**Background**

An ocean research institute samples rock, sediment and animals in deep trenches. It needs a work-class remotely operated vehicle, to be built by a specialist maker and used on the institute's own expeditions. A launcher already exists. It carries the vehicle down, releases it on a tether and latches it again for recovery.

**Goals**

- Work at 7,000 m, with all electrics sealed to IP68.
- Two arms, each lifting 250 kg at full stretch and reaching at least 1.5 m from its turning axis.
- A sample basket for 300 kg that comes out to the arms. The vehicle must leave the seabed with it full.
- With an empty basket and no power, the vehicle floats up by itself, 10 to 100 kgf light.
- Electronics can be taken out at sea without dismantling the vehicle.

**Constraints**

- One vehicle a year.
- The hangar door passes 2.3 m of width and 3.0 m of height, docking gear included.
- At most 6.2 t in air, with an empty basket.
- The launcher's latches close under a ring of 480 mm outside and 380 mm inside diameter, with at least 150 mm clear below it. It holds the vehicle rigidly upright.
- Hoisting load: twice the weight, with a full basket.
- The tether is 22 mm thick and enters through the middle of the ring. It brings 3,000 V three-phase, 50 kW in all, and optical fibres.
- Sea water at 2 °C; weeks on an open deck between dives.
- Cost aim: 3 million euros for materials, bought units and shop time.
- The maker has a general shop for machining, sheet, tube, welding, plastics, woodwork and printing. Outside suppliers do castings, forgings, mouldings, gears, plating and circuit boards.

---

## What the depth and the hook ask

At 7,000 m the sea presses with 1,025 × 9.81 × 7,000 = 70.4 MPa. Whatever can flood or be filled with oil should be; only electronics, cameras and lamps stay dry.

For the hook I count 5.5 t, as if the foam were solid PP, and 300 kg of samples; with syntactic foam the vehicle weighs about 4.4 t. At twice the weight that is 114 kN. I estimate the centre of mass up to 0.2 m ahead of the latch, which adds 22.8 kN m because the launcher holds the vehicle upright.

## Float above, machines between, skid below

| Question | Chosen | Alternative, and why it loses |
|---|---|---|
| Where the foam goes | 3.1 m³ on the roof | Among the machines: it fills 60% of a bay of 1.9 × 2.6 × 1.03 m, and floats less upright |
| What moves things | One 45 kW motor and pump, with cylinders | Electric drives: 21 compensated motors with their electronics |
| How the hook's load comes down | A column to the skid | Hung from five 40 mm roof beams: 100 kN over 1.9 m bends them with about 1,500 MPa |
| Dry housing | Titanium grade 5, 25 mm wall | Aluminium 6061-T6 at a factor of 1.5: 108 mm wall |

The vehicle is 2,040 mm wide over the skid's floor bars and 2,660 mm high at the docking ring.

The 21 blocks, listed as PP in the model, must be epoxy-based syntactic foam of specific gravity 0.56, since PP creeps at this pressure. They lift 3.1 × (1,025 − 560) = 1,440 kgf. Solid PP, at about 905 kg/m³, would lift only 370.

## The column and its foot

The column is a tube of 160 × 12 mm. Above the roof it bears 118 MPa of bending and 20 of pull. At the 50 mm hole where the tether leaves, it bears about 155 MPa if the roof takes nothing, and 3 × (118 − 20) = 294 of compression at the rim, which needs a welded collar. Welded 6061 yields near 110, so the column is titanium grade 2 (275 MPa). The roof and deck frame are welded to it and follow. The skid stays aluminium, for the cost aim.

Six M16 bolts hold the 30 mm foot to two solid bars between two beams of 100 × 200 × 8 mm. Were all weight at the side rails, the fore beam would take 94 kN and bend with 47 kN × 0.81 m / 231 cm³ = 165 MPa, against 110 at its welds. Much hangs further in, so beams and bars must be worked out with the true loads, and thickened if need be. Tipping about its aft edge, the foot pulls each front bolt with up to 72 kN; A4-80 yields at 157 mm² × 600 MPa = 94 kN. The docking ring is 20 mm thick on six posts. Were six latches to bear midway between these, the foremost would take 54 kN and bend the ring with about 370 MPa, so they must close beside the posts. Nothing makes the existing launcher do so, and a ring that gives way drops the vehicle: it must be 30 mm thick, which brings 370 × (20 / 30)² = 164 MPa against 275, for 3 kg and 10 mm of height. Six latches are my guess: with three, the foremost would take 114 / 3 + 22.8 / (1.5 × 0.215) = 109 kN and bend even this ring with about 330 MPa. Their number, and whether they take 30 mm, must be checked on the launcher before the ring is cut.

## One atmosphere inside

The main barrel is 350 mm outside between its ribs and 300 inside. At the bore it bears √3 × 70.4 × 175² / (175² − 150²) = 460 MPa, ribs not counted, against 830. Camera barrels, 120/90, bear 279 MPa. The flat cap's weak places are the rims of its six lead holes and of the chassis's M6 threads near its middle, which I estimate at up to 700 MPa.

## Arms: torque asked and given

Oil is at 20.7 MPa. A 63 mm bore pushes with 64.5 kN, and pulls with 54.4 kN round a 25 mm rod.

| Joint, 250 kg at full stretch | Asked, N m | Given, N m |
|---|---|---|
| Shoulder, level | 4,300 | 64.5 kN × 99 mm = 6,390 |
| Shoulder, 22° below level | 3,990 | 64.5 kN × 68 mm = 4,420 |
| Elbow, nearly straight | 2,550 | 54.4 kN × 51 mm = 2,790 |
| Wrist pitch, at the worst end | 1,400 | 54.4 kN × 32 mm = 1,735 |
| Wrist yaw, vane actuator | 1,050 | 1,100 |

Azimuth gives 850 N m at its ends. It carries no weight on a level vehicle, and holds a full load up to about 10° of list. The shoulder's push shears its 25 mm pin, in two planes, with 66 MPa.

The wrist turns in two taper roller bearings 70 × 100 × 20, back to back, with load points 48 mm apart. The front one takes 2.45 kN × 278 / 48 = 14.2 kN. I expect a static rating near 112 kN, to be confirmed when ordering. The roll motor gives 205 N m.

## Thrust from one pump

The pump gives 63 cm³ × 1,750 rpm = 110 l/min. A thruster takes 32 l/min at 1,000 rpm, so three run at full speed together. Four level thrusters stand at 45° and two lift.

Each shaft has 95 N m, or 9.9 kW. An ideal jet through the 386 mm duct would push with 3.6 kN (369 kgf). At half of that, two thrusters leaning 15° lift 356 kgf; a full basket needs about 260.

## A basket that hangs ahead of its slides

The basket runs out 550 mm on HDPE slides 400 mm long. Run out, its load lies 345 mm ahead of their middle, so 2.9 kN presses them with 5.1 kN in all. At a friction of 0.25 that asks 1.3 kN. The cylinder pulls with 2.3 kN at a reduced 3 MPa.

## Materials and processes for one vehicle

| Pieces | Material | Process, and what it asks |
|---|---|---|
| Skid, basket frame | Aluminium 6061-T6 | Sawn box and laser-cut plate, welded; flood holes in each closed section |
| Column, deck frame, rack | Titanium grade 2 | Sawn or bent tube, ends notched by hole saw; plate cut flat |
| Housings, cameras, spindle | Titanium grade 5 | Turned; main barrel in two halves welded at the middle |
| Jaws, fingers, palm | Titanium grade 5 | Milled |
| Arm plates, blocks, knuckles | Aluminium 6061-T6 | Laser-cut then bored, or milled |
| Pins | Stainless 420 | Turned, then nickel-plated |
| Thruster pods, ducts | 6061-T6, acetal | Turned |
| Propellers | PA12 | Laser-sintered, no mould |
| Foam | Epoxy-based syntactic | Sawn from cast blocks, drilled |
| Skins | ASA, 5 mm | Formed over a plug, with 1.2° of draft |
| Runners, saddles | HDPE | Sawn or routed |
| Electronics chassis | Aluminium 5052-H32 | Laser-cut and bent |

Cylinders, motors, pump, valves, transformer, oil-filled boxes, lamps and connectors are bought. Oil-filled boxes spare a second titanium housing.

## Hoses, leads and service

The tether runs down inside the column and leaves under the roof for the main junction box. From there one lead feeds the 45 kW pump motor and one the 5 kW transformer. Shoulder, elbow, pitch and yaw have 9 mm hoses; azimuth, roll and grip 6 mm. A loop before each arm holds the slack for unfolding.

Skid, basket, arms and deck units are built first. The deck frame is then lowered on and bolted with sixteen M12 and the six M16. Foam goes over tie rods, then come the skins and the rack. For service, six plugs are pulled, twelve M8 screws free the housing's aft cap, and the electronics draw out aft with it.

## Check against the brief

The model below doesn't yet have the changes that I ask for in this text; these and the costing hold up its release.

| Target | Verdict |
|---|---|
| 7,000 m, IP68 | Not met by the ratings of some bought parts, and to be tested; factor 1.2 at the rims of the cap's holes, and the barrel's sharp inner edge is expected to yield locally at the first proof test, so it must be rounded and the cap worked out in detail first; ports and connectors are sold for 700 bar, just short of the 704 here, so ones rated above that must be ordered, perhaps at a higher price; foam, lamps with their 8 mm windows, fuses, contactors, sonar, gyro, rotators, position sensors and the arm valves' controllers are listed without a depth, and must be ordered for 7,000 m |
| 250 kg at full stretch | Not met; the joints have the torque on a level vehicle, yaw with 5% to spare, and are to be tested, but such a load far ahead tips a vehicle that floats. Stern ballast that holds it on the seabed, with the full basket run out too, and drops off before lift-off or when the power fails, has to be sized within what the lift thrusters carry; on deck, where the power is off, a pin must hold it, drawn last before the launch. It adds to the hoisted weight |
| 1.5 m reach | Met, 1.74 m |
| 300 kg basket, run out to the arms | Met by force if evenly loaded, 2.3 kN against 1.3; friction to be tested |
| Lift-off with it full | To be tested, with the sintered propellers |
| 10 to 100 kgf light | To be tested; about 40 expected before the changes asked for here |
| Electronics out at sea | Met for the main housing; a way out for the gyro and the arm valves' controllers has to be worked out |
| Sea water at 2 °C, weeks on deck | Not shown; there are paint and four zinc anodes, but titanium and stainless steel touch aluminium: insulating pads, sleeves and washers must be added, the zinc sized, and oil and seals ordered for the cold |
| 2.3 × 3.0 m door | Met, 2.04 × 2.67 m with the thicker ring |
| 6.2 t | Met, about 4.4 t, which leaves 1.8 for the stern ballast, but 1.1 within the 5.5 counted on the hook; 5.5 even with solid PP for foam |
| Ring and tether | Met; 165 mm clear over the tether guide, 180 elsewhere |
| Twice the weight on the hook | To be proof-lifted; factor 1.3 at the foot bolts, not shown for the lift beams, and below 1 at the rim of the column's hole until its collar is on; no hoisting on the 20 mm ring, which latches midway between its posts would bend past yield, nor before the launcher's latches are checked |
| 3,000 V, 50 kW | Voltage met; power to be tested: at full load the pump draws about 38 / 0.8 = 47.5 kW, which leaves 2.5 of the transformer's 5; lamps and the 24 V supply ask about 1.5, and the pump's stroke must be limited if it draws more |
| 3 million euros | Not costed, and must be before release; served by the aluminium skid, bought hydraulics and no moulds but the skins' plugs |

Weak spots that stay open:
- Only three thrusters run at full speed at once; the institute has to say if that is enough.
- Foam denser by 0.02 costs 62 kg, more than the spare lift. Its order must cap the blocks' mean at 0.565: that costs 3.1 × 5 = 16 kg at most and leaves 24 of the 40, though picked blocks may be dearer. The thicker ring takes 2 of these; what the column's collar, any thicker lift beams, the ballast's holder and the deeper-rated units add in water must be made up with foam.
- The arms' and the basket's bare 420 pins can rust in salt water and need looking at between dives; they must be nickel-plated like the hand's.

design.py (build123d, millimetres) builds the pieces and their assembly, and ends with product, the parts list, where each made piece names the folder of its shop programs. Its other words: bodies: what moves as one, the first standing still; joins: how the copies of a body hold; joints: a tree, each at 0 in the pose drawn; stops: copies that meet at the end of a range; loops: pins that close a linkage; springs: their two ends; cables: drawn only; order: each copy with the way it comes from, and how far; show: about six seconds of the product at work; yearly: how many are made in a year; spec: the ratings, loads, sizes and flows of such a product; drives: what moves each axis; tools: tool points with their payload; balances: it walks, flies, swims or balances. Part 1 of 5:

FILE: design.py
"""A work-class ROV for 7,000 m. +x is port, -y is ahead, y = 0 is the front of the skid."""

import functools
import math
from collections import defaultdict, namedtuple
from contextlib import contextmanager

from build123d import *


UP, DOWN, PORT, STBD, AHEAD, AFT = (0, 0, 1), (0, 0, -1), (1, 0, 0), (-1, 0, 0), (0, -1, 0), (0, 1, 0)
EAST, WEST, NORTH, SOUTH = PORT, STBD, AFT, AHEAD  # +x, -x, +y and -y of a piece or a link
SIDES = {1: "port", -1: "starboard"}
ON_BASE = (Align.CENTER, Align.CENTER, Align.MIN)


def polar(r, angle):
    return r * math.cos(math.radians(angle)), r * math.sin(math.radians(angle))


def circle_of(count, d, start=0):
    return [polar(d / 2, start + k * 360 / count) for k in range(count)]


def corners(a, b, x=0, y=0):
    return [(x + i * a / 2, y + j * b / 2) for i in (-1, 1) for j in (-1, 1)]


def at_z(points, z):
    return [(x, y, z) for x, y in points]


# Threads, fits and standard parts
PITCH = {3: 0.5, 4: 0.7, 5: 0.8, 6: 1, 8: 1.25, 10: 1.5, 12: 1.75, 16: 2}
CLEAR = {3: 3.4, 4: 4.5, 5: 5.5, 6: 6.6, 8: 9, 10: 11, 12: 13.5, 16: 17.5}
RUN, PRESS, PLAY = 0.04, 0.02, 0.2  # off a pin's diameter; a bearing's interference in its housing (N7), with half of it on its shaft (k5); end play of a joint, each side
CIRCLIP = {10: (9.6, 1, 1.1, 3.3), 16: (15.2, 1, 1.1, 3.7), 20: (19, 1.2, 1.3, 4), 25: (23.9, 1.2, 1.3, 4.4)}  # DIN 471: groove, ring, slot, lug
BUSH = {25: (28, 16.5, 35, 1.5), 30: (34, 26, 42, 2)}  # ISO 3547 flanged bush: outside, length, flange, its thickness
EYE_BUSH = {20: (23, 10), 25: (28, 15)}  # ISO 3547 plain bush, one at each end of a cylinder's eye: outside, length
DOWEL_OVER, DOWEL_HOLES = 0.015, {8: 7.98, 10: 9.98}  # a dowel is m6, and its hole is cut with an undersize reamer
PIN_HEAD, SUNK = 3, 4.5  # height of a pin's head; depth of the counterbore that sinks it
LEAD_IN, LEAD_IN_L, LEAD_IN_R = 0.7, 2.5, 1  # ISO 3601-2 lead-in for a 3 mm O-ring, 15 to 20 degrees: its rise, its length and the radius that blends it
NICKEL = 0.025  # electroless nickel on the steel that lies on the hand's titanium; it comes off the sizes that fit

# Stock sections: box (width, height, wall) and tube (diameter, wall)
DEEP_BOX, RAIL_BOX, BASKET_BOX, BEAM_BOX, MAST_BOX, LIFT_BOX = (60, 100, 5), (60, 70, 5), (45, 45, 3), (40, 40, 4), (80, 30, 3), (100, 200, 8)
POST_TUBE, RACK_TUBE, STAY_TUBE = (48.3, 4), (33.7, 3), (21.3, 2.5)
COLUMN_TUBE, DOCK_TUBE = (160, 12), (33.7, 4.5)  # the vehicle is hoisted by these, and its weight hangs ahead of them
NOTCH = {48.3: 48.5, 33.7: 34}  # hole saw for a tube that meets one of this diameter
EAR, SHORT_EAR = 7, 13  # a notched end stops so far from the other tube's axis; further, if the tube goes in aslant
BEND_R, FLOOD, TUBE_FLOOD = 70, 10, 6  # every closed section floods through two holes
END_CAP_T = 3
SLEEVE, SLEEVE_ROOM = {10: (18, 3.5), 12: (20, 3.5)}, 0.25  # the tube that is welded in where a bolt of this size crosses a hollow section

# Skid
SKID_L, SKID_TOP, RAIL_X = 2600, 550, 950
RUNNER, SOLE_T, SOLE_W, SOLE_X = 25, 8, 100, 960
SKID_LOW = RUNNER + SOLE_T
LOW_TOP, RAIL_LOW, RAIL_IN = SKID_LOW + DEEP_BOX[1], SKID_TOP - RAIL_BOX[1], RAIL_X - DEEP_BOX[0] / 2
STATIONS = (30, 880, 1520, 2570)
RUNNER_SCREWS = [(35, 140 + 290 * k - SKID_L / 2) for k in range(9)]
GUIDE, GUIDE_X, GUIDE_Y = (100, 50, 8), 520, (-420, STATIONS[2] - 30)  # channel: height, flange, wall
STRINGER_X, DECK_T, DECK_LAP = 450, 12, 10
BEAM_BOXES, LIFT_BAR = (RAIL_BOX, LIFT_BOX, LIFT_BOX, RAIL_BOX), (40, 120)  # two deep beams and two solid bars take the hoisting load
DECK = SKID_TOP + DECK_T
FLOOR_BARS, FLOOR_BAR = (150, 335, 520, 705, 1010, 1170, 1330), (550, 40, 15)
CHEEK_T, CHEEK_L, CHEEK_LOW, SHELF_TOP, SHELF_T, SHELF_L, SHELF_NOSE, APRON = 12, 370, 185, 345, 20, 570, 220, 70
SHELF_W = RAIL_X + DEEP_BOX[0] / 2 - GUIDE_X - 2 * CHEEK_T
SHELF_X = GUIDE_X + CHEEK_T + SHELF_W / 2
SPLAY = Vector((SHELF_W - SHELF_NOSE) / 2, SHELF_L - CHEEK_L)
ANODE, ANODE_SCREWS = (90, 40, 20), [(-25, 0), (25, 0)]

# Basket
BASKET_W, BASKET_FRONT, BASKET_BAY, BASKET_LOW, BASKET_H, BASKET_STROKE = 920, -1095, 355, 50, 240, 550
BASKET_L = 3 * BASKET_BAY + BASKET_BOX[0]
BASKET_IN, BASKET_GAP = BASKET_W - 2 * BASKET_BOX[0], BASKET_H - 2 * BASKET_BOX[0]
MESH, BEARER_Y, BEARER_T, FLOOR_T, FLOOR_SCREW_X = 48, (-440, 0, 440), 20, 12, 330
SLIDE_L, SLIDE_T, SLIDE_SCREWS = 400, GUIDE_X - GUIDE[2] - BASKET_W / 2 - 0.5, (-140, 0, 140)
SILL_Z, GUIDE_Z = BASKET_LOW + BASKET_BOX[1] / 2, LOW_TOP - GUIDE[0] / 2
SLIDE_Y = BASKET_L / 2 - SLIDE_L / 2 - 10
RAM_LUG = 45  # from a cross member to the basket cylinder's pin

# Deck frame
FRAME_Z, FOOT_T, FOOT_BOLTS, SIDE_RAIL_Y = 1570, 15, (100, 145), (-290, SKID_L)
FOOT_WAYS, FOOT_ENDS = (1, 1, 1, -1), (-30, FOOT_BOLTS[1] + 25)
BEAMS, ROOF_T, ROOF_W, ROOF_Y = (-270, -45, 950, 1590, 2500), 12, 1840, (-310, 2670)
ROOF_LOW = FRAME_Z + BEAM_BOX[1] / 2
ROOF = ROOF_LOW + ROOF_T
MID_RAILS = {"Fore guard rail": (0, [(1, 785), (-1, 785)]), "Middle guard rail": (1, [(1, 1160)]), "Aft guard rail": (2, [(1, 980)])}  # bay; side and height
COLUMN_Y, COLUMN_TOP, COLUMN_BOLTS = 1190, 2440, [(side * 110, y) for side in SIDES for y in (-60, 0, 60)]
COLUMN_FOOT_D, COLUMN_FOOT_T, TETHER_EXIT = 300, 30, ROOF_LOW - 200
DOCK_D, DOCK_POSTS, DOCK_H, SOCKET_BOLTS, GUSSET = 480, circle_of(6, 430), 180, circle_of(4, 130, 45), (150, 170)

# Buoyancy: four skins over blocks of syntactic foam
SKIN_T, SKIN_R, SKIN_GAP, SKIN_DRAFT = 5, 40, 0.5, 1.2  # the walls lean by this draft
HEM_GAP = 6  # a skin rests on the foam, and its hem hangs so far clear of the roof
SKIN_FRONT, SKIN_SEAM, SKIN_REAR, SKIN_HEM, SKIN_CREASE, SKIN_TOP, SKIN_TOP_X = -325, 1100, 2690, 972, 2010, 2590, 812
CREASE_X = SKIN_HEM - (SKIN_CREASE - ROOF) * math.tan(math.radians(SKIN_DRAFT))
SKIN_SLOPE = math.degrees(math.atan2(CREASE_X - SKIN_TOP_X, SKIN_TOP - SKIN_CREASE))
RECESS, RECESS_R, WELL_X, WELL_Y, SLOT_X = (640, 565), 255, 310, (890, 1490), 150
SKIRT_Y, SKIRT_Z, SKIRT_SCREWS = (900, 2650), (1550, 1625), [1000 + 310 * k for k in range(6)]
GRAB_Y, GRAB_DROP, GRAB_SCREWS, STRAP_SCREWS = 565, 60, (-385, -345, 345, 385), (-110, 110)
FOAM_LEVELS, FOAM_GAP, POCKET_D = (ROOF, 2000, 2300, SKIN_TOP - SKIN_T), 45, 80
# The blocks' inner edge (None: right across), their ends, their tie rods, and the ends and extra width of the two lower tiers
Stack = namedtuple("Stack", "inner y rods lower_y spread")
STACKS = {
    "Bow": Stack(0, (-265, 245), [(x, y) for x in (240, 680) for y in (-170, 150)], (-295, 275), 20),
    "Waist": Stack(None, (245, 825), [(-240, 660), (240, 660)], (275, 855), 30),
    "Well": Stack(375, (885, 1555), [(680, 1030), (680, 1410)], (885, 1555), 20),
    "Stern": Stack(215, (1555, 2625), [(x, y) for x in (320, 680) for y in (1735, 2090, 2445)], (1650, 2530), -100),
}  # sized so that the vehicle floats level with about 40 kgf of lift
WAIST_X, TIE_ROD_L, POCKET_DEPTH = 320, 965, 60
SKIN_SCREWS = {"Bow": [(460, -10), (70, -10)], "Waist": [(70, 535)], "Stern": [(500, 1790), (500, 2390)]}  # on the port side; they hold the skins to the foam

# Rack and guard
GUARD_X, GUARD_Y, GUARD_Z, KNEE_Y, GUARD_FOOT, SILL_END = RAIL_X + 41.1, -570, 1965, 65, 320, 370
RACK_Y, RACK_X, RACK_TOP, INNER_X, HORN_X, BAR_Z, BOW_X = -370, 815, 2470, 440, 740, 2200, 900
GUARD_POSTS, RACK_BOLTS, LOOP_Y, LOOP_Z = (10, -260), (-200, -110, 200), -470, 1625
LUG_T, LUGS = 10, {"Short lug": 85, "Middle lug": 150, "Long lug": 190}
GANTRY_X, GANTRY_Y, GANTRY_Z, GANTRY_SCREWS = 380, 40, 1000, (-42, 42)

# Cameras and lamps, each with its own axis along z
CAMERA_D, CAMERA_BORE, CAMERA_L, CAMERA_RING, CAMERA_SCREWS = 120, 90, 200, 130, circle_of(3, 106, 90)
CAMERA_NOSE, CAMERA_TAIL, CLAMP_T, CLAMP_PAD, PORT_D = 75, 22, 20, 82, 100
MODULE_SCREWS = [(-33, 0), (33, 0)]
NOSE_SEAL, PORT_SEAL = -8, 55  # the O-rings on the nose's spigot and round its port
LAMP_PAD, FLOOD_THREAD, SPOT_THREAD = 62, 100, 56
WINDOW_SEAL, WINDOW_GROOVE, BEZEL_GAP = 15, 2.3, 0.5  # a window's O-ring has a bore so much under the thread, and a groove so deep; the bezel stops on the window, short of the lamp's shoulder

# Thrusters: the propeller turns about z at z = 0, and the motor lies toward -z
DUCT_D, DUCT_BORE, DUCT_L, DUCT_SCREWS = 440, 386, 190, [polar(209, a) for a in (0, 83, 97, 180, 270)]
PROPELLER_D, PROPELLER_PITCH, HUB_D, HUB_Z, SQUARE = 378, 400, 80, (-35, 32), 19
SPIDER_T, POD_D, POD_Z, POD_SCREWS = 20, 100, (-135, -39), circle_of(4, 124, 45)
SPIDER_Z = -DUCT_L / 2 - SPIDER_T
BEARING_Z = (-125, -73)  # two 6205
SHAFT_SEAL_Z = POD_Z[1] - 4  # the seal's back bears on the pod's nose, and its spring faces the oil
THRUSTER_Z, LEVEL_THRUSTERS = 1288, [(640, -21, 135), (664, 2341, 45)]  # port side: x, y, heading from astern to starboard
LIFT_THRUSTER, LIFT_LEAN, LIFT_FOOT_X = (660, 565, 2060), 15, 485
PYLON_T, PYLON_ROOT, PYLON_FOOT, PYLON_FOOT_Z, PYLON_SCREWS = 15, 76, (100, 160, 15), -190, corners(70, 120)

# Pressure housing, along y
HOUSING_AT, HULL_L, HULL_BORE, HULL_ROOT, HULL_D = (-715, 1620, 790), 600, 300, 350, 400
RIB_FIRST, RIB_PITCH, RIB_W, SEAL_BORE, SPIGOT_L = 60, 85, 36, 305, 32
HULL_SCREWS, PENETRATORS, CAP_T = circle_of(12, 378, 15), [polar(105, a) for a in range(20, 161, 28)], 45
SADDLE_T, SADDLE_Y, STRAP_D = 30, RIB_FIRST + 3.5 * RIB_PITCH, 10
STRAP_HOLE, STRAP_WASHER = 12, (10.5, 20, 2)  # ISO 273 coarse, for the spread of a bent strap's legs; ISO 7089 washer under each nut
TRAY_W, TRAY_L, TRAY_T, TRAY_LEG, TRAY_DROP, TRAY_SCREWS = 220, 960, 4, 70, 45, (-70, 0, 70)  # what the housing holds
BOARD, BOARD_PROP, BOARDS_AT, SPACER_H = (160, 100), (6, 15), (30, 150, 270), 12
BOARD_HOLES = [*corners(150, 90), BOARD_PROP]  # the fifth spacer takes a screwdriver's push on the terminals
BOARD_T, BOARD_INLET, BOARD_BUS, BOARD_OUTLET = 2, (-73, 0), (-40, -43), (15, 43)  # where its terminals stand
TRAY_UNITS = {"Power supply": (-310, (190, 120, 60)), "Telemetry unit": (-130, (190, 140, 80))}
TRAY_UNIT_SCREWS = corners(150, 80)

# Hydraulic power unit, along y, and the other units on the deck
MOTOR_AT, MOTOR_D, MOTOR_L, MOTOR_SADDLES, ADAPTER_T = (640, 1990, 735), 280, 740, (-610, -130), 30
ADAPTER_SCREWS, PUMP_SCREWS = circle_of(6, 270), corners(114.5, 114.5)  # SAE C four-bolt flange, pilot 127
ADAPTER_BORE, PUMP_PILOT, PILOT_L, PILOT_SEAL = 80, 127, 12, 5  # motor and pump each centre in the adapter, with an O-ring so far in from its face
Unit = namedtuple("Unit", "holes places")  # pitch of its four screws; x, y and turn of each copy
DECK_UNITS = {
    "Transformer": Unit((380, 380), [(0, 2120, 0)]),
    "Valve pack": Unit((200, 560), [(610, 470, 0), (-610, 470, 180)]),
    "Arm valve pack": Unit((200, 340), [(150, 400, 0), (-150, 400, 0)]),
    "Reservoir": Unit((260, 190), [(690, 1050, 0)]),
    "Oil filter": Unit((130, 130), [(270, 1700, 0)]),
    "Gyro": Unit((190, 190), [(-290, 1060, 0)]),
}
ROOF_UNITS = {"Junction box": Unit((200, 500), [(680, 1270, 0), (-680, 1270, 180), (0, 1900, 0)])}
EARTH_AT = (-120, 1882)  # the frame's own earth bolt
COMPENSATOR_AT, COMPENSATOR_SCREWS = (835, -45, 890), circle_of(4, 150, 45)
SHELL_D, SHELL_L, SPRING_SEAT, PISTON_D, PISTON_T, PISTON_TRAVEL, SHELL_FLANGE = 130, 225, -145, 110, 16, 56, 10
SCALE_SCREWS = (-40, -135)
PAN_AT, PAN_CASE, PAN_SCREWS, OUTPUT_SCREWS, TILT_DROP, TILT_X, TILT_REACH = (0, 60), (100, 130), corners(96, 96), circle_of(4, 50, 45), 165, 140, 62

# Arms: x runs along each link, y to port, z to its back
ARM_X, ARM_Y, BASE_T, BASE_H = 720, -390, 20, 150
BASE_BOLTS = [(15, -98), (15, 98), (-230, -110), (-230, 110)]
SHOULDER, UPPER_L, FORE_L, KNUCKLE_L = (125, 175), 630, 440, 135
LINK_T, KNUCKLE_W, KNUCKLE_R = 15, 40, 32  # widths are halves
FORE_IN = KNUCKLE_W + BUSH[25][3] + PLAY
FORE_OUT = FORE_IN + LINK_T
UPPER_IN = FORE_OUT + BUSH[25][3] + PLAY
UPPER_OUT, BLOCK_W = UPPER_IN + LINK_T, UPPER_IN - PLAY - BUSH[30][3]
BLOCK_Z = (BASE_T + PLAY + BUSH[30][3], BASE_H - PLAY - BUSH[30][3])
SWING_Z, SWING_EAR = (BASE_T + BASE_H) / 2, 32
UPPER_BACK, BACK_SCREWS, FORE_BELLY, BELLY_SCREWS = 108, (175, 280, 385, 490), -40, (140, 240, 340)
COVER_X, COVER_TOP, COVER_LEG, COVER_T, COVER_R, COVER_SCREWS = (15, 300), 108, 52, 2, 16, [(45, 68), (270, 68)]
POCKET, CRANK_SLOT = 7, 130  # depth of the pockets in the flanks; floor of the shoulder block's fork
KEEPER_L, KEEPER_T = 44, 5
# The wrist yaws on a vane actuator, whose foot is screwed to the knuckle and whose two flanges the yoke straddles
VANE_R, VANE_H, VANE_FOOT, VANE_SCREWS, VANE_PORTS = 48, 38, 62, corners(104, 52), [(-50, side * 22, 50) for side in SIDES]
EAR_IN, EAR_TOP, EAR_R, EAR_DOWELS, EAR_SCREWS = 45, 60, 34, circle_of(2, 46), [polar(23, a) for a in (60, 120, 240, 300)]
EAR_SLOT = 12  # one dowel of each ear stands in a hole of the shaft, the other in a radial slot that takes up the pitch error and still carries torque
KNUCKLE_FACE, KNUCKLE_FLANGE, YAW_RANGE = KNUCKLE_L - VANE_FOOT, 20, (-60, 60)
# A swinging axis: the cylinder's pin on the one link, from the axis; the crank on the other; the range
Swing = namedtuple("Swing", "anchor crank crank_angle low high")
AZIMUTH_AXIS, SHOULDER_AXIS = Swing((-345, 55), 88, 90, -60, 60), Swing((470, -40), 110, -57, -98, 22)  # the shoulder's crank is the fixed one
ELBOW_AXIS, PITCH_AXIS = Swing((-495, 35), 100, 155, -124, -4), Swing((-365, 25), 64, 97, -66, 54)
Pose = namedtuple("Pose", "azimuth shoulder elbow pitch yaw roll fingers")
POSES = {1: Pose(0, 97, -123, -60, 0, 30, 38), -1: Pose(0, 97, -122, -46, 0, 0, 34)}
Ram = namedtuple("Ram", "bore rod tube pin eye tail head ports closed stroke")


def crank_pin(axis, angle=0):
    return polar(axis.crank, axis.crank_angle + angle)


def reach(axis):
    """A cylinder's closed length and stroke, with a millimetre to spare at each end of the axis's range."""
    short, long = sorted(math.dist(axis.anchor, crank_pin(axis, angle)) for angle in (axis.low, axis.high))
    return math.floor(short) - 1, math.ceil(long) - math.floor(short) + 2


BASKET_RAM_OPEN = GUIDE_Y[1] - BASKET_FRONT - BASKET_L - 2 * RAM_LUG
RAMS = {
    "Azimuth": Ram(40, 18, 50, 20, 38, BASE_H - BASE_T - 1, 25, (DOWN, UP), *reach(AZIMUTH_AXIS)),
    "Shoulder": Ram(63, 32, 73, 25, 52, 2 * UPPER_IN - 1, 35, (SOUTH, NORTH), *reach(SHOULDER_AXIS)),
    "Elbow": Ram(63, 25, 73, 25, 48, 2 * UPPER_IN - 1, 2 * FORE_IN - 1, (SOUTH, NORTH), *reach(ELBOW_AXIS)),
    "Pitch": Ram(63, 25, 73, 25, 48, 2 * FORE_IN - 1, 31, (UP, UP), *reach(PITCH_AXIS)),
    "Basket": Ram(40, 25, 50, 20, 40, 29, 29, (SOUTH, NORTH), BASKET_RAM_OPEN - BASKET_STROKE, BASKET_STROKE),
}
OIL_MPA, BASKET_MPA = 20.7, 3  # the basket's valve has a pressure reducer

# Wrist and hand, measured along the hand from the yaw axis; their insides
YOKE_BASE, WRIST_D, WRIST_Z, NOSE_T = 54, 120, (70, 197), 8
WRIST_SCREWS, NOSE_SCREWS, PALM_SCREWS = [polar(51.5, a) for a in (25, 155, 205, 335)], circle_of(6, 110), corners(78, 32)
ROLL_SCREWS, HOSE_WAY, MOTOR_SEAL = corners(56, 36), 32, 100
ROLL_MOTOR_L, SPINDLE_END, GLAND_T, PALM_T = 44, 227, 14, 14
# The spindle turns in two taper roller bearings 32914 (ISO 355), back to back: a sleeve parts their cups, and a lock nut draws their cones together
CONE_BORE, CONE_RIB, CONE_W, CUP_D, CUP_W, RACEWAY = 70, 85, 20, 100, 16, (88.6, 95.3)  # the raceway's diameters at the cup's back and at its front
CONE_SHOULDER, CUP_SHOULDER, CUP_SLEEVE = 78, 96, (91, 99.8, 12)  # diameters that clear the cages; the sleeve's bore, outside and length
NUT_PITCH, NUT_D, NUT_FACE, NUT_W, NUT_SLOT, NUT_GRUB = 2, 92, 84, 18, (3.5, 8), 8  # precision lock nut M70 x 2
THREAD_CREST, THREAD_RELIEF = 69.92, (67, 5)  # its thread on the spindle is 6g, so the cones slide over it; the relief is to DIN 76-B
SPINDLE_SHOULDER, NOSE_GAP = 185, 0.4  # the nose's lip clamps the cups, and its flange stays so far off the barrel
CUP_BACKS = {1: SPINDLE_SHOULDER - CONE_W, -1: SPINDLE_SHOULDER - CONE_W - CUP_SLEEVE[2]}  # of the front and the rear bearing
NUT_Z = CUP_BACKS[-1] - CONE_W
CONE_SEAT = NUT_Z + 2  # it begins under the rear cone, so that the nut can push this on
SQUARE_END, THREAD_END = WRIST_Z[0] + ROLL_MOTOR_L + 2, CONE_SEAT - THREAD_RELIEF[1]
OIL_WAYS, OIL_WAY_D, CROSS_WAY = [(5.5, 0), (-5.5, 0)], 7, (29, 163.5)  # to open and to close the jaws; the second steps out so far, at this place
KNUCKLE_LINE, FINGER_X, TIE_X, FINGER_L, FINGER_W, FINGER_OPEN, HEEL = 273, 49, 19, 110, 20, 44, 29
CHEEK_IN, CHEEK_OUT, TONGUE_W, TIE_T, GRIP_BORE, GRIP_PISTON, CROSSHEAD = 27, 37, 9, 6, 50, 16, (50, 38, 36)
GRIP_STROKE = 2 * HEEL * math.sin(math.radians(FINGER_OPEN / 2))


# ---------------------------------------------------------------- Sketches and features


def belt(*posts):
    """The outline that runs anticlockwise round circles (x, y, r); a negative r is a hollow curve, and none a sharp corner."""
    posts = [(Vector(p[0], p[1]), p[2] if len(p) > 2 else 0) for p in posts]
    runs = []
    for (a, ra), (b, rb) in zip(posts, posts[1:] + posts[:1]):
        along, lean = (b - a).normalized(), (ra - rb) / (b - a).length
        out = along * lean + Vector(along.Y, -along.X) * math.sqrt(1 - lean**2)
        runs.append((a + out * ra, b + out * rb))
    with BuildSketch() as sketch:
        with BuildLine():
            for (a, b), (c, _) in zip(runs, runs[1:] + runs[:1]):
                Line(a, b)
                if (c - b).length > 1e-6:
                    TangentArc(b, c, tangent=b - a)
        make_face()
    return sketch.sketch


def outline(*points):
    """A polygon of corners (x, y), or (x, y, r) where they are rounded."""
    if sum(a[0] * b[1] - a[1] * b[0] for a, b in zip(points, points[1:] + points[:1])) < 0:
        points = points[::-1]
    posts = []
    for before, corner, after in zip(points[-1:] + points, points, points[1:] + points[:1]):
        at, r = Vector(*corner[:2]), corner[2] if len(corner) > 2 else 0
        a, b = (Vector(*before[:2]) - at).normalized(), (Vector(*after[:2]) - at).normalized()
        centre = at + (a + b) * (r / abs(a.cross(b).Z)) if r else at
        posts.append((centre.X, centre.Y, math.copysign(r, b.cross(a).Z)))
    return belt(*posts)


def oblong(x0, x1, y0, y1, r=0):
    return outline((x0, y0, r), (x1, y0, r), (x1, y1, r), (x0, y1, r))


def spot(point, way=UP, x=None):
    """The place at a point whose z runs along way."""
    return Plane(Vector(*point), x_dir=x, z_dir=way).location


def pegs(points, d, length, way=UP, mode=Mode.ADD):
    with Locations(*[spot(p, way) for p in points]):
        Cylinder(d / 2, length, align=ON_BASE, mode=mode)


def holes(points, d, depth, way=UP):
    pegs(points, d, depth, way, Mode.SUBTRACT)


def tapped(points, d, depth, way=UP):
    """Blind threads, drilled three pitches deeper."""
    holes(points, d, depth, way)
    holes(points, round(d - PITCH[d], 1), depth + 3 * PITCH[d], way)


def block(x0, x1, y0, y1, z0, z1, r=0, mode=Mode.ADD):
    extrude(Plane.XY.offset(z0) * oblong(x0, x1, y0, y1, r), z1 - z0, mode=mode)


def turn(*profile, mode=Mode.ADD):
    """Revolves corners (radius, z) about z."""
    revolve(Plane.XZ * outline(*profile), Axis.Z, mode=mode)


def drilled(d, mouth, end):
    """What a drill takes out on its way down, with its point."""
    with BuildPart() as swarf:
        turn((0, mouth), (d / 2, mouth), (d / 2, end), (0, end - 0.3 * d))
    return swarf.part


def groove(r0, r1, z, width):
    turn((r0, z), (r1, z), (r1, z + width), (r0, z + width), mode=Mode.SUBTRACT)


def lead_in(r, z, out=1):
    """Two corners from a face at z down to a sealing diameter: a bore's mouth or, with out = -1, a spigot's end."""
    return (r + out * LEAD_IN, z), (r, z - LEAD_IN_L, LEAD_IN_R)


def notch(point, way, d):
    with Locations(spot(point, way)):
        Cylinder(NOTCH[d] / 2, 6 * d, mode=Mode.SUBTRACT)


def flat_bar(length, width, t, d=None, points=()):
    with BuildPart() as bar:
        Box(length, width, t, align=ON_BASE)
        if d:
            holes(points, d, t)
    return bar.part


def box_bar(section, length, flood=SOUTH):
    """Box section along x, centred on the origin."""
    width, height, wall = section
    with BuildPart() as bar:
        with BuildSketch(Plane.YZ):
            Rectangle(width, height)
            Rectangle(width - 2 * wall, height - 2 * wall, mode=Mode.SUBTRACT)
        extrude(amount=length / 2, both=True)
        if flood:
            holes([(side * (length / 2 - min(60, length / 4)), 0, 0) for side in SIDES], FLOOD, height, flood)
    return bar.part


def tube_bar(tube, length, start=None, end=None, trim=EAR, closed=False):
    """Tube along x, from axis to axis of the tubes (direction, diameter) that its ends are notched for."""
    d, wall = tube
    first, last = (trim if met else 0 for met in (start, end))
    with BuildPart() as bar:
        with BuildSketch(Plane.YZ.offset(first)):
            Circle(d / 2)
            Circle(d / 2 - wall, mode=Mode.SUBTRACT)
        extrude(amount=length - first - last)
        for x, met in ((0, start), (length, end)):
            if met:
                notch((x, 0, 0), *met)
        if start or end or closed:
            holes([(first + 45, 0, 0), (length - last - 45, 0, 0)], TUBE_FLOOD, d, DOWN)
    return bar.part


def cut_back(points, trim):
    """The path, shorter by trim at each end."""
    first, second, *_, before, last = (Vector(*point) for point in (*points[:2], *points[-2:]))
    return [first + (second - first).normalized() * trim, *(Vector(*point) for point in points[1:-1]), last + (before - last).normalized() * trim]


def bent_tube(tube, points, radius, start, end, trim):
    d, wall = tube
    line = cut_back(points, trim)
    with BuildPart() as bent:
        with BuildLine() as path:
            FilletPolyline(*line, radius=radius)
        with BuildSketch(Plane(line[0], z_dir=line[1] - line[0])):
            Circle(d / 2)
            Circle(d / 2 - wall, mode=Mode.SUBTRACT)
        sweep(path=path.wire())
        for point, met, (tip, corner, beyond) in ((points[0], start, line[:3]), (points[-1], end, line[:-4:-1])):
            if met:
                notch(point, *met)
                square = (corner - tip).cross(beyond - corner)
                holes([tip + (corner - tip).normalized() * 45], TUBE_FLOOD, d, square * (-1 if square.X * tip.X < 0 else 1))
    return bent.part


def channel(width, leg, length, t, r):
    """Sheet bent up on both sides: the web lies on z = 0, width across y, length along x."""
    with BuildPart() as bent:
        half = width / 2
        section = outline((-half, leg), (-half, 0, r + t), (half, 0, r + t), (half, leg), (half - t, leg), (half - t, t, r), (t - half, t, r), (t - half, leg))
        extrude(Plane.YZ * section, length / 2, both=True)
    return bent.part


def both_ways(points):
    """A path on the port side, continued by its mirror image."""
    return [*points, *((-x, y, z) for x, y, z in points[::-1])]


# ---------------------------------------------------------------- Standard parts


def hex_socket(across, top, depth):
    with BuildSketch(Plane.XY.offset(top)) as key:
        RegularPolygon(across / 2, 6, major_radius=False)
    extrude(key.sketch, -depth, mode=Mode.SUBTRACT)


def hexagon(across, z, height):
    with BuildSketch(Plane.XY.offset(z)) as flats:
        RegularPolygon(across / 2, 6, major_radius=False)
    extrude(flats.sketch, height)


def make_cap_screw(d, length):
    head, key = {3: (5.5, 2.5), 4: (7, 3), 5: (8.5, 4), 6: (10, 5), 8: (13, 6), 10: (16, 8), 12: (18, 10)}[d]
    with BuildPart() as screw:
        turn((0, -length), (d / 2, -length), (d / 2, 0), (head / 2, 0), (head / 2, 0.9 * d), (0.45 * head, d), (0, d))
        hex_socket(key, d, 0.55 * d)
    return screw.part


def make_button_screw(d, length):
    head, key = {4: (7.6, 2.5), 5: (9.5, 3), 6: (10.5, 4), 8: (14, 5), 10: (17.5, 6)}[d]
    with BuildPart() as screw:
        turn((0, -length), (d / 2, -length), (d / 2, 0), (head / 2, 0), (head / 2, 0.1 * d), (0.42 * head, 0.36 * d), (0.24 * head, 0.55 * d), (0, 0.55 * d))
        hex_socket(key * 0.95, 0.55 * d, 0.35 * d)
    return screw.part


def make_hexagon_bolt(d, length):
    across, height = {8: (13, 5.3), 10: (16, 6.4), 12: (18, 7.5), 16: (24, 10)}[d]
    with BuildPart() as bolt:
        hexagon(across, 0, height)
        pegs([(0, 0)], d, length, DOWN)
    return bolt.part


def make_lock_nut(d):
    across, height, top = {6: (10, 5.2, 7), 8: (13, 6.8, 9.2), 10: (16, 8.4, 11.4), 12: (18, 10.8, 14.4)}[d]
    with BuildPart() as nut:
        hexagon(across, 0, height)
        pegs([(0, 0)], 0.9 * across, top)
        holes([(0, 0)], d, top)
    return nut.part


def make_ring(bore, d, length):
    """A washer, a sleeve or one ring of a bearing."""
    with BuildPart() as ring:
        pegs([(0, 0)], d, length)
        holes([(0, 0)], bore, length)
    return ring.part


def make_rod(d, length, way=UP):
    with BuildPart() as rod:
        pegs([(0, 0)], d, length, way)
    return rod.part


def make_o_ring(bore, cord):
    with BuildPart() as ring:
        Torus((bore + cord) / 2, cord / 2)
    return ring.part


def make_circlip(d):
    floor, t, _, lug = CIRCLIP[d]
    with BuildPart() as clip:
        with BuildSketch():
            Circle(floor / 2 + 0.6 * lug)
            with Locations((0, -0.3 * floor)):
                Rectangle(3 * lug, floor, align=(Align.CENTER, Align.MAX))
            Circle(floor / 2 + lug, mode=Mode.INTERSECT)
            Circle(floor / 2, mode=Mode.SUBTRACT)
            Rectangle(0.9 * lug, floor, align=(Align.CENTER, Align.MAX), mode=Mode.SUBTRACT)
        extrude(amount=t)
    return clip.part


def make_bush(d):
    outside, length, flange, t = BUSH[d]
    with BuildPart() as bush:
        turn((d / 2, t - length), (outside / 2, t - length), (outside / 2, 0), (flange / 2, 0), (flange / 2, t), (d / 2, t))
    return bush.part


def make_eye_bush(d):
    return make_ring(d + 0.05, *EYE_BUSH[d])


def make_shaft_seal():
    with BuildPart() as seal:
        turn((14, 0), (20, 0), (20, 7), (18, 7), (18, 2), (14.8, 2), (14.8, 6.6), (14, 6.6), (12.5, 5), (14, 2))
    return seal.part


def make_anode():
    length, width, t = ANODE
    with BuildPart() as anode:
        block(-length / 2, length / 2, -width / 2, width / 2, 0, t, 12)
        fillet(anode.edges().group_by(Axis.Z)[-1], 4)
        holes(ANODE_SCREWS, CLEAR[5], t)
        holes(at_z(ANODE_SCREWS, t), 12, 7, DOWN)
    return anode.part


def make_connector():
    """A wet-mate bulkhead connector with its plug, M16."""
    with BuildPart() as connector:
        turn((0, -16), (8, -16), (8, 0), (13, 0), (13, 10), (11, 10), (11, 14), (15, 16), (15, 38), (7, 56), (0, 56))
    return connector.part


def make_earth_lug():
    with BuildPart() as lug:
        extrude(belt((0, 0, 10), (20, -5), (20, 5)), 3)
        pegs([(16, 0, 5)], 10, 18, EAST)
        holes([(0, 0)], 10.5, 3)
    return lug.part


RAM_BASE, RAM_PISTON, RAM_GLAND = 14, 24, 26


def ram_port(ram, end):
    """Where the oil enters a barrel: end 0 behind the piston, end 1 before it."""
    return ram.eye / 2 + 3 + RAM_BASE + end * (RAM_PISTON + ram.stroke)


def make_ram_barrel(ram):
    """The rear pin lies along y through the origin, and the rod leaves toward +x."""
    rear, front = ram.eye / 2 + 3, ram_port(ram, 1) + RAM_GLAND
    with BuildPart() as barrel:
        pegs([(rear, 0, 0)], ram.tube, front - rear, EAST)
        chamfer(barrel.edges().filter_by(GeomType.CIRCLE), 3)
        pegs([(0, -ram.tail / 2, 0)], ram.eye, ram.tail, NORTH)
        block(0, rear + 1, -12, 12, -0.35 * ram.eye, 0.35 * ram.eye)
        for end, way in enumerate(ram.ports):
            pegs([(ram_port(ram, end), 0, 0)], 18, ram.tube / 2 + 11, way)
        holes([(ram_port(ram, 0), 0, 0)], ram.bore, RAM_PISTON + ram.stroke, EAST)
        holes([(front, 0, 0)], ram.rod + 0.1, RAM_GLAND, WEST)
        holes([(0, -ram.tail / 2, 0)], EYE_BUSH[ram.pin][0], ram.tail, NORTH)
    return barrel.part


def make_ram_rod(ram):
    """Its pin lies along y through the origin."""
    tail = ram_port(ram, 0) - ram.closed
    with BuildPart() as rod:
        pegs([(tail, 0, 0)], ram.bore - 0.1, RAM_PISTON, EAST)
        pegs([(tail, 0, 0)], ram.rod, -tail, EAST)
        pegs([(0, -ram.head / 2, 0)], ram.eye, ram.head, NORTH)
        holes([(0, -ram.head / 2, 0)], EYE_BUSH[ram.pin][0], ram.head, NORTH)
    return rod.part


# ---------------------------------------------------------------- Skid


def make_runner():
    return flat_bar(SKID_L + 40, SOLE_W, RUNNER, 8, [(y, -x) for x, y in RUNNER_SCREWS])


def make_sole():
    return flat_bar(SKID_L, SOLE_W, SOLE_T, CLEAR[8], [(y, -x) for x, y in RUNNER_SCREWS])


def make_corner_post():
    return box_bar(DEEP_BOX, SKID_TOP - SKID_LOW)


def make_skid_post():
    return box_bar(DEEP_BOX, RAIL_LOW - LOW_TOP)


def make_inner_post():
    return box_bar(DEEP_BOX, SKID_TOP - LIFT_BOX[1] - LOW_TOP)


def make_anode_post():
    with BuildPart() as post:
        add(make_skid_post())
        holes(ANODE_SCREWS, 5, DEEP_BOX[0], NORTH)
    return post.part


def make_low_rail():
    return box_bar(DEEP_BOX, SKID_L - 2 * DEEP_BOX[1])


def foot_bolts():
    return [y + way * step for y, way in zip(STATIONS, FOOT_WAYS) for step in FOOT_BOLTS]


def make_top_rail():
    with BuildPart() as rail:
        add(box_bar(RAIL_BOX, SKID_L - 2 * DEEP_BOX[1], None))
        holes([(y - SKID_L / 2, 0, -RAIL_BOX[1] / 2) for y in foot_bolts()], SLEEVE[12][0] + SLEEVE_ROOM, RAIL_BOX[1])
        holes([(side * 800, 0, 0) for side in SIDES], FLOOD, RAIL_BOX[1], DOWN)
    return rail.part


def sleeve(bolt, length):
    return tube_bar(SLEEVE[bolt], length)


def make_skid_sleeve():
    return sleeve(12, RAIL_BOX[1])


def make_low_beam():
    return box_bar(DEEP_BOX, 2 * RAIL_IN)


def make_short_beam():
    return box_bar(DEEP_BOX, RAIL_IN - GUIDE_X)


def make_deck_beam():
    return box_bar(RAIL_BOX, 2 * RAIL_IN, DOWN)


def make_lift_beam():
    return box_bar(LIFT_BOX, 2 * RAIL_IN, DOWN)


def bay_ends(bay):
    return STATIONS[bay] + BEAM_BOXES[bay][0] / 2, STATIONS[bay + 1] - BEAM_BOXES[bay + 1][0] / 2


def stringer(bay):
    fore, aft = bay_ends(bay)
    return box_bar(RAIL_BOX, aft - fore, DOWN)


def make_lift_bar():
    """x runs aft from the column, and its top lies on z = 0."""
    with BuildPart() as bar:
        block(*(y - COLUMN_Y for y in bay_ends(1)), -LIFT_BAR[0] / 2, LIFT_BAR[0] / 2, -LIFT_BAR[1], 0)
        tapped([(y, 0) for x, y in COLUMN_BOLTS if x > 0], 16, 32, DOWN)
    return bar.part


def make_fore_stringer():
    return stringer(0)


def make_middle_stringer():
    return stringer(1)


def make_aft_stringer():
    return stringer(2)


def make_basket_guide():
    height, flange, wall = GUIDE
    with BuildPart() as guide:
        with BuildSketch(Plane.YZ):
            add(oblong(-height / 2, height / 2, 0, flange))
            add(oblong(wall - height / 2, height / 2 - wall, wall, flange), mode=Mode.SUBTRACT)
        extrude(amount=(GUIDE_Y[1] - GUIDE_Y[0]) / 2, both=True)
    return guide.part


def make_floor_bar():
    return flat_bar(*FLOOR_BAR, 10, [(FLOOR_BAR[0] / 2 - 25, 0)])


def make_cleat():
    with BuildPart() as cleat:
        turn((0, -14), (4, -14), (5, -13), (5, -3), (3.9, -3), (3.9, 0), (19, 0), (19, 7), (9, 11), (9, 54), (7, 56), (0, 56))
        holes([(0, -10, 44)], 7, 20, NORTH)  # takes the strap's hook
    return cleat.part


def make_grating():
    with BuildPart() as grating:
        with BuildSketch():
            Rectangle(2 * RAIL_IN, STATIONS[3] - STATIONS[2] - DEEP_BOX[0])
            with GridLocations(290, 90, 6, 10):
                SlotOverall(240, 36, mode=Mode.SUBTRACT)
        extrude(amount=5)
    return grating.part


def unit_screws(unit):
    return [point for x, y, _ in unit.places for point in corners(*unit.holes, x, y)]


def strap_legs():
    housing = corners(HULL_ROOT + STRAP_D, 2 * SADDLE_Y, *HOUSING_AT[:2])
    return housing + [(MOTOR_AT[0] + side * (MOTOR_D + STRAP_D) / 2, MOTOR_AT[1] + y) for side in SIDES for y in MOTOR_SADDLES]


DECK_WINDOWS = [(495, 880, 225, 715), (-880, -495, 225, 715), (-405, 405, 620, 835), (-405, -170, 1240, 1475), (170, 405, 925, 1475), (-405, 150, 1565, 1860),
                (-405, -260, 1900, 2525), (260, 405, 1900, 2525), (-220, 220, 2380, 2525), (-880, -495, 925, 1210), (-880, -495, 1315, 1475), (-880, -495, 1565, 1925),
                (-880, -495, 2030, 2525), (495, 880, 1565, 1810), (495, 880, 1910, 2525)]


def make_deck():
    with BuildPart() as deck:
        with BuildSketch():
            add(oblong(-RAIL_IN - DECK_LAP, RAIL_IN + DECK_LAP, 15, SKID_L - 15))
            for y, way in zip(STATIONS, FOOT_WAYS):
                fore, aft = sorted(y + way * end for end in FOOT_ENDS)
                add([oblong(*sorted((side * (RAIL_IN - 5), side * RAIL_X)), fore - 5, aft + 5, 4) for side in SIDES], mode=Mode.SUBTRACT)
            add([oblong(*window, 30) for window in DECK_WINDOWS], mode=Mode.SUBTRACT)
        extrude(amount=DECK_T)
        holes([p for unit in DECK_UNITS.values() for p in unit_screws(unit)], 10, DECK_T)
        holes([(side * GANTRY_X + x, GANTRY_Y) for side in SIDES for x in GANTRY_SCREWS], 10, DECK_T)
        holes([(x, y + COLUMN_Y) for x, y in COLUMN_BOLTS], CLEAR[16], DECK_T)
        holes([EARTH_AT], 10, DECK_T)
        holes(strap_legs(), STRAP_HOLE, DECK_T)
    return deck.part


def make_cheek_plate():
    """x runs ahead from the skid, y up from the floor."""
    with BuildPart() as cheek:
        with BuildSketch():
            add(outline((0, CHEEK_LOW + 15), (CHEEK_L, CHEEK_LOW), (CHEEK_L, SHELF_TOP), (CHEEK_L - 20, SHELF_TOP), (40, 500), (0, 500)))
            add(outline((55, 365, 12), (150, 365, 12), (55, 440, 12)), mode=Mode.SUBTRACT)
            with Locations(*[(85 + 102 * k, 252) for k in range(3)]):
                Circle(32, mode=Mode.SUBTRACT)
        extrude(amount=CHEEK_T / 2, both=True)
    return cheek.part


def make_arm_shelf():
    with BuildPart() as shelf:
        half, nose = SHELF_W / 2, SHELF_NOSE / 2
        extrude(outline((-half, 0), (-half, -CHEEK_L), (-nose, -SHELF_L), (nose, -SHELF_L), (half, -CHEEK_L), (half, 0)), SHELF_T / 2, both=True)
        holes([(ARM_X - SHELF_X + y, ARM_Y - x, -SHELF_T / 2) for x, y in BASE_BOLTS], 12, SHELF_T)
    return shelf.part


def make_corner_apron():
    with BuildPart() as apron:
        length, deep = SPLAY.length - CHEEK_T, SHELF_TOP - SHELF_T - CHEEK_LOW
        extrude(outline((0, 0), (0, -deep), (length - 70, -deep, 20), (length, -APRON), (length, 0)), CHEEK_T / 2, both=True)
    return apron.part


def make_front_apron():
    return flat_bar(SHELF_NOSE, APRON, CHEEK_T, 5, ANODE_SCREWS)


def make_ram_lug():
    with BuildPart() as lug:
        extrude(belt((0, -22), (RAM_LUG, 0, 21), (0, 22)), 5, both=True)
        holes([(RAM_LUG, 0, -5)], 20, 10)
    return lug.part


# ---------------------------------------------------------------- Basket


def make_basket_sill():
    with BuildPart() as sill:
        add(box_bar(BASKET_BOX, BASKET_L, None))
        for d, way in ((CLEAR[12], SOUTH), (20, NORTH)):  # the screws' heads pass through the inboard wall
            holes([(SLIDE_Y + x, 0, 0) for x in SLIDE_SCREWS], d, BASKET_BOX[0], way)
    return sill.part


def make_basket_rail():
    return box_bar(BASKET_BOX, BASKET_L, DOWN)


def make_basket_bar():
    return box_bar(BASKET_BOX, BASKET_IN, DOWN)


def make_basket_post():
    return box_bar(BASKET_BOX, BASKET_GAP)


def make_basket_cap():
    return flat_bar(BASKET_BOX[0], BASKET_BOX[1], 3)


def mesh(length):
    across, up = int(length // MESH), int(BASKET_GAP // MESH)
    with BuildPart() as panel:
        Box(length, BASKET_GAP, 1.5)
        with GridLocations((length - 4) / across, (BASKET_GAP - 4) / up, across, up):
            Box((length - 4) / across - 2, (BASKET_GAP - 4) / up - 2, 3, mode=Mode.SUBTRACT)
    return panel.part


def make_side_mesh():
    return mesh(BASKET_BAY - BASKET_BOX[0])


def make_front_mesh():
    return mesh(BASKET_IN)


def make_floor_bearer():
    return flat_bar(BASKET_IN, 40, BEARER_T, 6, [(side * FLOOR_SCREW_X, 0) for side in SIDES])


def make_basket_floor():
    return flat_bar(BASKET_IN - 30, BASKET_L - 2 * BASKET_BOX[0] - 10, FLOOR_T, CLEAR[6], [(side * FLOOR_SCREW_X, y) for side in SIDES for y in BEARER_Y])


def make_basket_slide():
    """Runs in the guide's channel."""
    with BuildPart() as slide:
        Box(SLIDE_L, GUIDE[0] - 2 * GUIDE[2] - 0.6, SLIDE_T, align=ON_BASE)
        holes([(x, SILL_Z - GUIDE_Z) for x in SLIDE_SCREWS], 12, SLIDE_T)
    return slide.part


# ---------------------------------------------------------------- Deck frame and lift column


def make_post_foot():
    with BuildPart() as foot:
        block(*FOOT_ENDS, -RAIL_BOX[0] / 2, RAIL_BOX[0] / 2, 0, FOOT_T)
        holes([(x, 0) for x in FOOT_BOLTS], CLEAR[12], FOOT_T)
    return foot.part


def make_deck_post():
    return tube_bar(POST_TUBE, FRAME_Z - SKID_TOP - FOOT_T, end=(NORTH, POST_TUBE[0]))


def make_side_rail():
    """x runs aft, and the skirt's screws come from -y."""
    d = POST_TUBE[0]
    with BuildPart() as rail:
        add(tube_bar(POST_TUBE, SIDE_RAIL_Y[1] - SIDE_RAIL_Y[0]))
        holes([(y - SIDE_RAIL_Y[0], -d / 2, 0) for y in RACK_BOLTS], SLEEVE[10][0] + SLEEVE_ROOM, d, NORTH)
        holes([(y - SIDE_RAIL_Y[0], 0, 0) for y in SKIRT_SCREWS], 4, d, SOUTH)
    return rail.part


def make_rail_sleeve():
    return sleeve(10, POST_TUBE[0])


def make_rail_cap():
    return make_ring(FLOOD, POST_TUBE[0], END_CAP_T)


def make_roof_beam():
    with BuildPart() as beam:
        add(box_bar(BEAM_BOX, 2 * RAIL_X - 30, DOWN))
        for side in SIDES:
            notch((side * RAIL_X, 0, 0), NORTH, POST_TUBE[0])
    return beam.part


def guard_rail(name):
    bay, met = MID_RAILS[name][0], (UP, POST_TUBE[0])
    return tube_bar(RACK_TUBE, STATIONS[bay + 1] - STATIONS[bay], met, met)


def make_fore_guard_rail():
    return guard_rail("Fore guard rail")


def make_middle_guard_rail():
    return guard_rail("Middle guard rail")


def make_aft_guard_rail():
    return guard_rail("Aft guard rail")

def thruster_places():
    """Name, place, pylon and the place of the pylon's foot, for each thruster."""
    found = []
    for side, hand in SIDES.items():
        for (x, y, heading), end in zip(LEVEL_THRUSTERS, ("bow", "stern")):
            along, across = polar(1, heading)
            at = spot((side * x, y, THRUSTER_Z), (-side * across, along, 0), (-along, -side * across, 0))
            found.append((f"{hand} {end}", at, "Level pylon", at * spot((0, ROOF_LOW - THRUSTER_Z, PYLON_FOOT_Z), SOUTH, EAST)))
        x, y, z = LIFT_THRUSTER
        up, lean = polar(1, LIFT_LEAN)
        at = spot((side * x, y, z), (-side * lean, 0, up), (0, side, 0))
        found.append((f"{hand} lift", at, "Lift pylon", spot((side * LIFT_FOOT_X, y, ROOF), UP, NORTH)))
    return found


def tie_rods():
    return [(side * x, y) for stack in STACKS.values() for x, y in stack.rods for side in ((1,) if stack.inner is None else SIDES)]


ROOF_WINDOWS = [(300, 620, -225, -90), (-180, 180, -225, -90), (130, 560, 10, 110), (-170, 170, 260, 860), (140, 520, 1000, 1540), (370, 630, 1640, 2050), (370, 600, 2130, 2440)]  # and their mirror images


def make_roof():
    with BuildPart() as roof:
        with BuildSketch():
            add(oblong(-ROOF_W / 2, ROOF_W / 2, *ROOF_Y, 40))
            for side in SIDES:
                y0, y1 = RECESS[1] - RECESS_R + 10, RECESS[1] + RECESS_R - 10
                half = [(RAIL_X, y0), (RECESS[0] - 90, y0, 100), (420, RECESS[1] - 65, 15), (575, RECESS[1] - 65, 15)]
                edge = half + [(p[0], y0 + y1 - p[1], *p[2:]) for p in half[::-1]]
                add(outline(*[(side * p[0], *p[1:]) for p in edge]), mode=Mode.SUBTRACT)
                add([oblong(*sorted((side * x0, side * x1)), a, b, 30) for x0, x1, a, b in ROOF_WINDOWS], mode=Mode.SUBTRACT)
        extrude(amount=ROOF_T)
        holes([(0, COLUMN_Y)], COLUMN_TUBE[0] + 0.1, ROOF_T)
        holes(tie_rods(), 12, ROOF_T)
        holes([tuple((foot * Pos(*p)).position)[:2] for *_, foot in thruster_places() for p in PYLON_SCREWS], 10, ROOF_T)
        holes([p for unit in ROOF_UNITS.values() for p in unit_screws(unit)], 10, ROOF_T)
        holes([(PAN_AT[0] + x, PAN_AT[1] + y) for x, y in PAN_SCREWS], 8, ROOF_T)
    return roof.part


def make_lift_column():
    """The tether runs down inside it, and leaves under the roof; the water drains at its foot."""
    with BuildPart() as column:
        add(tube_bar(COLUMN_TUBE, COLUMN_TOP - DECK - COLUMN_FOOT_T))
        holes([(TETHER_EXIT - DECK - COLUMN_FOOT_T, 0, 0)], 50, COLUMN_TUBE[0], UP)
        holes([(20, 0, 0)], FLOOD, COLUMN_TUBE[0], NORTH)
    return column.part


def make_column_foot():
    with BuildPart() as foot:
        pegs([(0, 0)], COLUMN_FOOT_D, COLUMN_FOOT_T)
        holes(COLUMN_BOLTS, CLEAR[16], COLUMN_FOOT_T)
    return foot.part


def make_dock_plate():
    with BuildPart() as plate:
        pegs([(0, 0)], DOCK_D, 20)
        holes([(0, 0)], 50, 20)
        holes(circle_of(6, 290, 30), 90, 20)
        holes(SOCKET_BOLTS, 12, 20)
    return plate.part


def make_dock_gusset():
    """x runs out from the column's wall, y up to the dock plate."""
    width, height = GUSSET
    with BuildPart() as gusset:
        extrude(outline((12, 0), (width, 0), (width, -20), (20, -height), (0, -height), (0, -12)), 5, both=True)
    return gusset.part


def make_dock_post():
    return tube_bar(DOCK_TUBE, DOCK_H, closed=True)


def make_dock_ring():
    """The launcher's latches close under it."""
    return make_ring(DOCK_D - 100, DOCK_D, 20)


def make_tether_guide():
    with BuildPart() as guide:
        extrude(belt((-45, 0), (45, 0), (0, 1050, 25)), 15)
        holes([(0, 150 + 170 * k) for k in range(6)], 24, 15)
    return guide.part


def make_tether_socket():
    """The tether's aramid is potted in it; the resin and its cone are left out."""
    with BuildPart() as socket:
        turn((16, 0), (80, 0), (80, 20), (45, 20), (45, 90), (34, 100), (21, 200), (16, 200))
        holes(SOCKET_BOLTS, CLEAR[12], 20)
    return socket.part


# ---------------------------------------------------------------- Buoyancy


@functools.cache
def hull(fore, inset=0, low=0):
    """The port skin's solid, inset from its outside and continued below the roof; it runs on past its open edges."""
    lean, slope = math.tan(math.radians(SKIN_DRAFT)), math.radians(SKIN_SLOPE)
    z0, z1 = ROOF - low, SKIN_TOP - inset
    crease = SKIN_CREASE - inset * math.sin((slope + math.radians(SKIN_DRAFT)) / 2)
    wall = lambda z: SKIN_HEM - inset - (z - ROOF) * lean
    top = SKIN_TOP_X + inset * (math.tan(slope) - 1 / math.cos(slope))
    inner = -70 if fore else SLOT_X + inset
    ends = (SKIN_FRONT + inset, SKIN_SEAM + 70) if fore else (SKIN_SEAM - 70, SKIN_REAR - inset)
    rise = lambda z: (z - ROOF) * lean
    with BuildPart() as solid:
        section = outline((inner + rise(z0), z0), (wall(z0), z0), (wall(crease), crease), (top, z1), (inner + rise(z1), z1))
        extrude(Plane.XZ.offset(-SKIN_REAR - 100) * section, SKIN_REAR - SKIN_FRONT + 200)
        side = outline((ends[0] + rise(z0), z0), (ends[1] - rise(z0), z0), (ends[1] - rise(z1), z1), (ends[0] + rise(z1), z1))
        extrude(Plane.YZ * side, 2 * SKIN_HEM, both=True, mode=Mode.INTERSECT)
        grow = inset + rise(z0 - 1)
        cuts = [oblong(-400, WELL_X + grow, WELL_Y[0] - grow, WELL_Y[1] + grow, 60 + grow)]
        if fore:
            cuts.append(belt((*RECESS, RECESS_R + grow), (RECESS[0] + 600, RECESS[1], RECESS_R + grow)))
        for cut in cuts:
            extrude(Plane.XY.offset(z0 - 1) * cut, z1 - z0 + 2, taper=-SKIN_DRAFT, mode=Mode.SUBTRACT)
        faces = solid.faces()

        def shows(edge):
            middle = edge.position_at(0.5)
            a, b = (face.normal_at(middle) for face in faces if any(edge.is_same(e) for e in face.edges()))
            return middle.Z > ROOF + 1 and middle.X > 0 and (middle.Y < SKIN_SEAM + 40 if fore else middle.Y > SKIN_SEAM - 40) and a.get_angle(b) > 25

        fillet([edge for edge in solid.edges() if shows(edge)], SKIN_R - inset)
    return solid.part


def on_skin(y, drop, side=1):
    """The place on the skin's side, so far down from its top edge; z points out and x aft."""
    upper = (SKIN_TOP - SKIN_CREASE) / math.cos(math.radians(SKIN_SLOPE))
    out, up = polar(1, SKIN_SLOPE if drop < upper else SKIN_DRAFT)
    return spot((side * (CREASE_X + (drop - upper) * up), y, SKIN_CREASE - (drop - upper) * out), (side * out, 0, up), AFT)


STRAP_DROPS, STRAP_T = (330, 800), 15


def skin(fore):
    y0, y1 = (SKIN_FRONT - 1, SKIN_SEAM - 1) if fore else (SKIN_SEAM, SKIN_REAR + 1)
    with BuildPart() as shell:
        add(hull(fore))
        add(hull(fore, SKIN_T, 10), mode=Mode.SUBTRACT)
        block(SKIN_GAP, SKIN_HEM + 1, y0, y1, ROOF + HEM_GAP, SKIN_TOP + 1, mode=Mode.INTERSECT)
        holes([(x, y, SKIN_TOP) for x, y in tie_rods() if x > 0 and y0 < y < y1], POCKET_D, SKIN_T, DOWN)
        holes([(x, y, SKIN_TOP) for points in SKIN_SCREWS.values() for x, y in points if y0 < y < y1], CLEAR[8], SKIN_T, DOWN)
        screws = [on_skin(GRAB_Y + y, GRAB_DROP) for y in GRAB_SCREWS] if fore else [on_skin(SKIN_SEAM + 22, drop + step) for drop in STRAP_DROPS for step in STRAP_SCREWS]
        with Locations(*screws):
            Cylinder(CLEAR[6] / 2, 4 * SKIN_T, mode=Mode.SUBTRACT)
    return shell.part


def mirrored(part, plane=Plane.YZ):
    with BuildPart() as other:
        add(mirror(part, plane, mode=Mode.PRIVATE))
    return other.part


def make_port_bow_skin():
    return skin(True)


def make_starboard_bow_skin():
    return mirrored(skin(True))


def make_port_stern_skin():
    return skin(False)


def make_starboard_stern_skin():
    return mirrored(skin(False))


def make_seam_strap():
    return flat_bar(90, 300, STRAP_T, 6, [(22, y) for y in STRAP_SCREWS])


def make_skirt():
    with BuildPart() as skirt:
        block(*SKIRT_Y, *SKIRT_Z, -SKIN_T / 2, SKIN_T / 2, 8)
        holes([(y, FRAME_Z, -SKIN_T) for y in SKIRT_SCREWS], CLEAR[4], 2 * SKIN_T)
    return skirt.part


def make_grab_bar():
    return flat_bar(GRAB_SCREWS[-1] - GRAB_SCREWS[0] + 30, 20, 10, CLEAR[6], [(y, 0) for y in GRAB_SCREWS])


def foam_edge(z):
    return round(CREASE_X - FOAM_GAP - max(z - FOAM_LEVELS[1], 0) * math.tan(math.radians(SKIN_SLOPE)))


def foam_ends(name, level):
    return STACKS[name].y if level == 2 else STACKS[name].lower_y


def foam_section(name, level):
    """Corners (x, z) of a block."""
    stack, (z0, z1) = STACKS[name], FOAM_LEVELS[level:level + 2]
    low, high = ((WAIST_X if name == "Waist" else foam_edge(z)) + (level < 2) * stack.spread for z in (z0, z1))
    inner = (-low, -high) if stack.inner is None else (stack.inner, stack.inner)
    return [(inner[0], 0), (low, 0), (high, z1 - z0), (inner[1], z1 - z0)]


def foam(name, level):
    """The origin lies on the centre line, under the block's middle."""
    stack, (z0, z1), (fore, aft) = STACKS[name], FOAM_LEVELS[level:level + 2], foam_ends(name, level)
    middle = (fore + aft) / 2
    with BuildPart() as slab:
        extrude(Plane.XZ * outline(*foam_section(name, level)), (aft - fore) / 2, both=True)
        rods = [(x, y - middle) for x, y in stack.rods]
        holes(rods, 22, z1 - z0)
        if level == 2:
            holes(at_z(rods, z1 - z0), POCKET_D, POCKET_DEPTH, DOWN)
            for side in SIDES if stack.inner is None else (1,):
                if name in SKIN_SCREWS:
                    tapped([(side * x, y - middle, z1 - z0) for x, y in SKIN_SCREWS[name]], 8, 30, DOWN)
    return slab.part


def make_lower_bow_foam():
    return foam("Bow", 0)


def make_middle_bow_foam():
    return foam("Bow", 1)


def make_upper_bow_foam():
    return foam("Bow", 2)


def make_lower_waist_foam():
    return foam("Waist", 0)


def make_middle_waist_foam():
    return foam("Waist", 1)


def make_upper_waist_foam():
    return foam("Waist", 2)


def make_lower_well_foam():
    return foam("Well", 0)


def make_middle_well_foam():
    return foam("Well", 1)


def make_upper_well_foam():
    return foam("Well", 2)


def make_lower_stern_foam():
    return foam("Stern", 0)


def make_middle_stern_foam():
    return foam("Stern", 1)
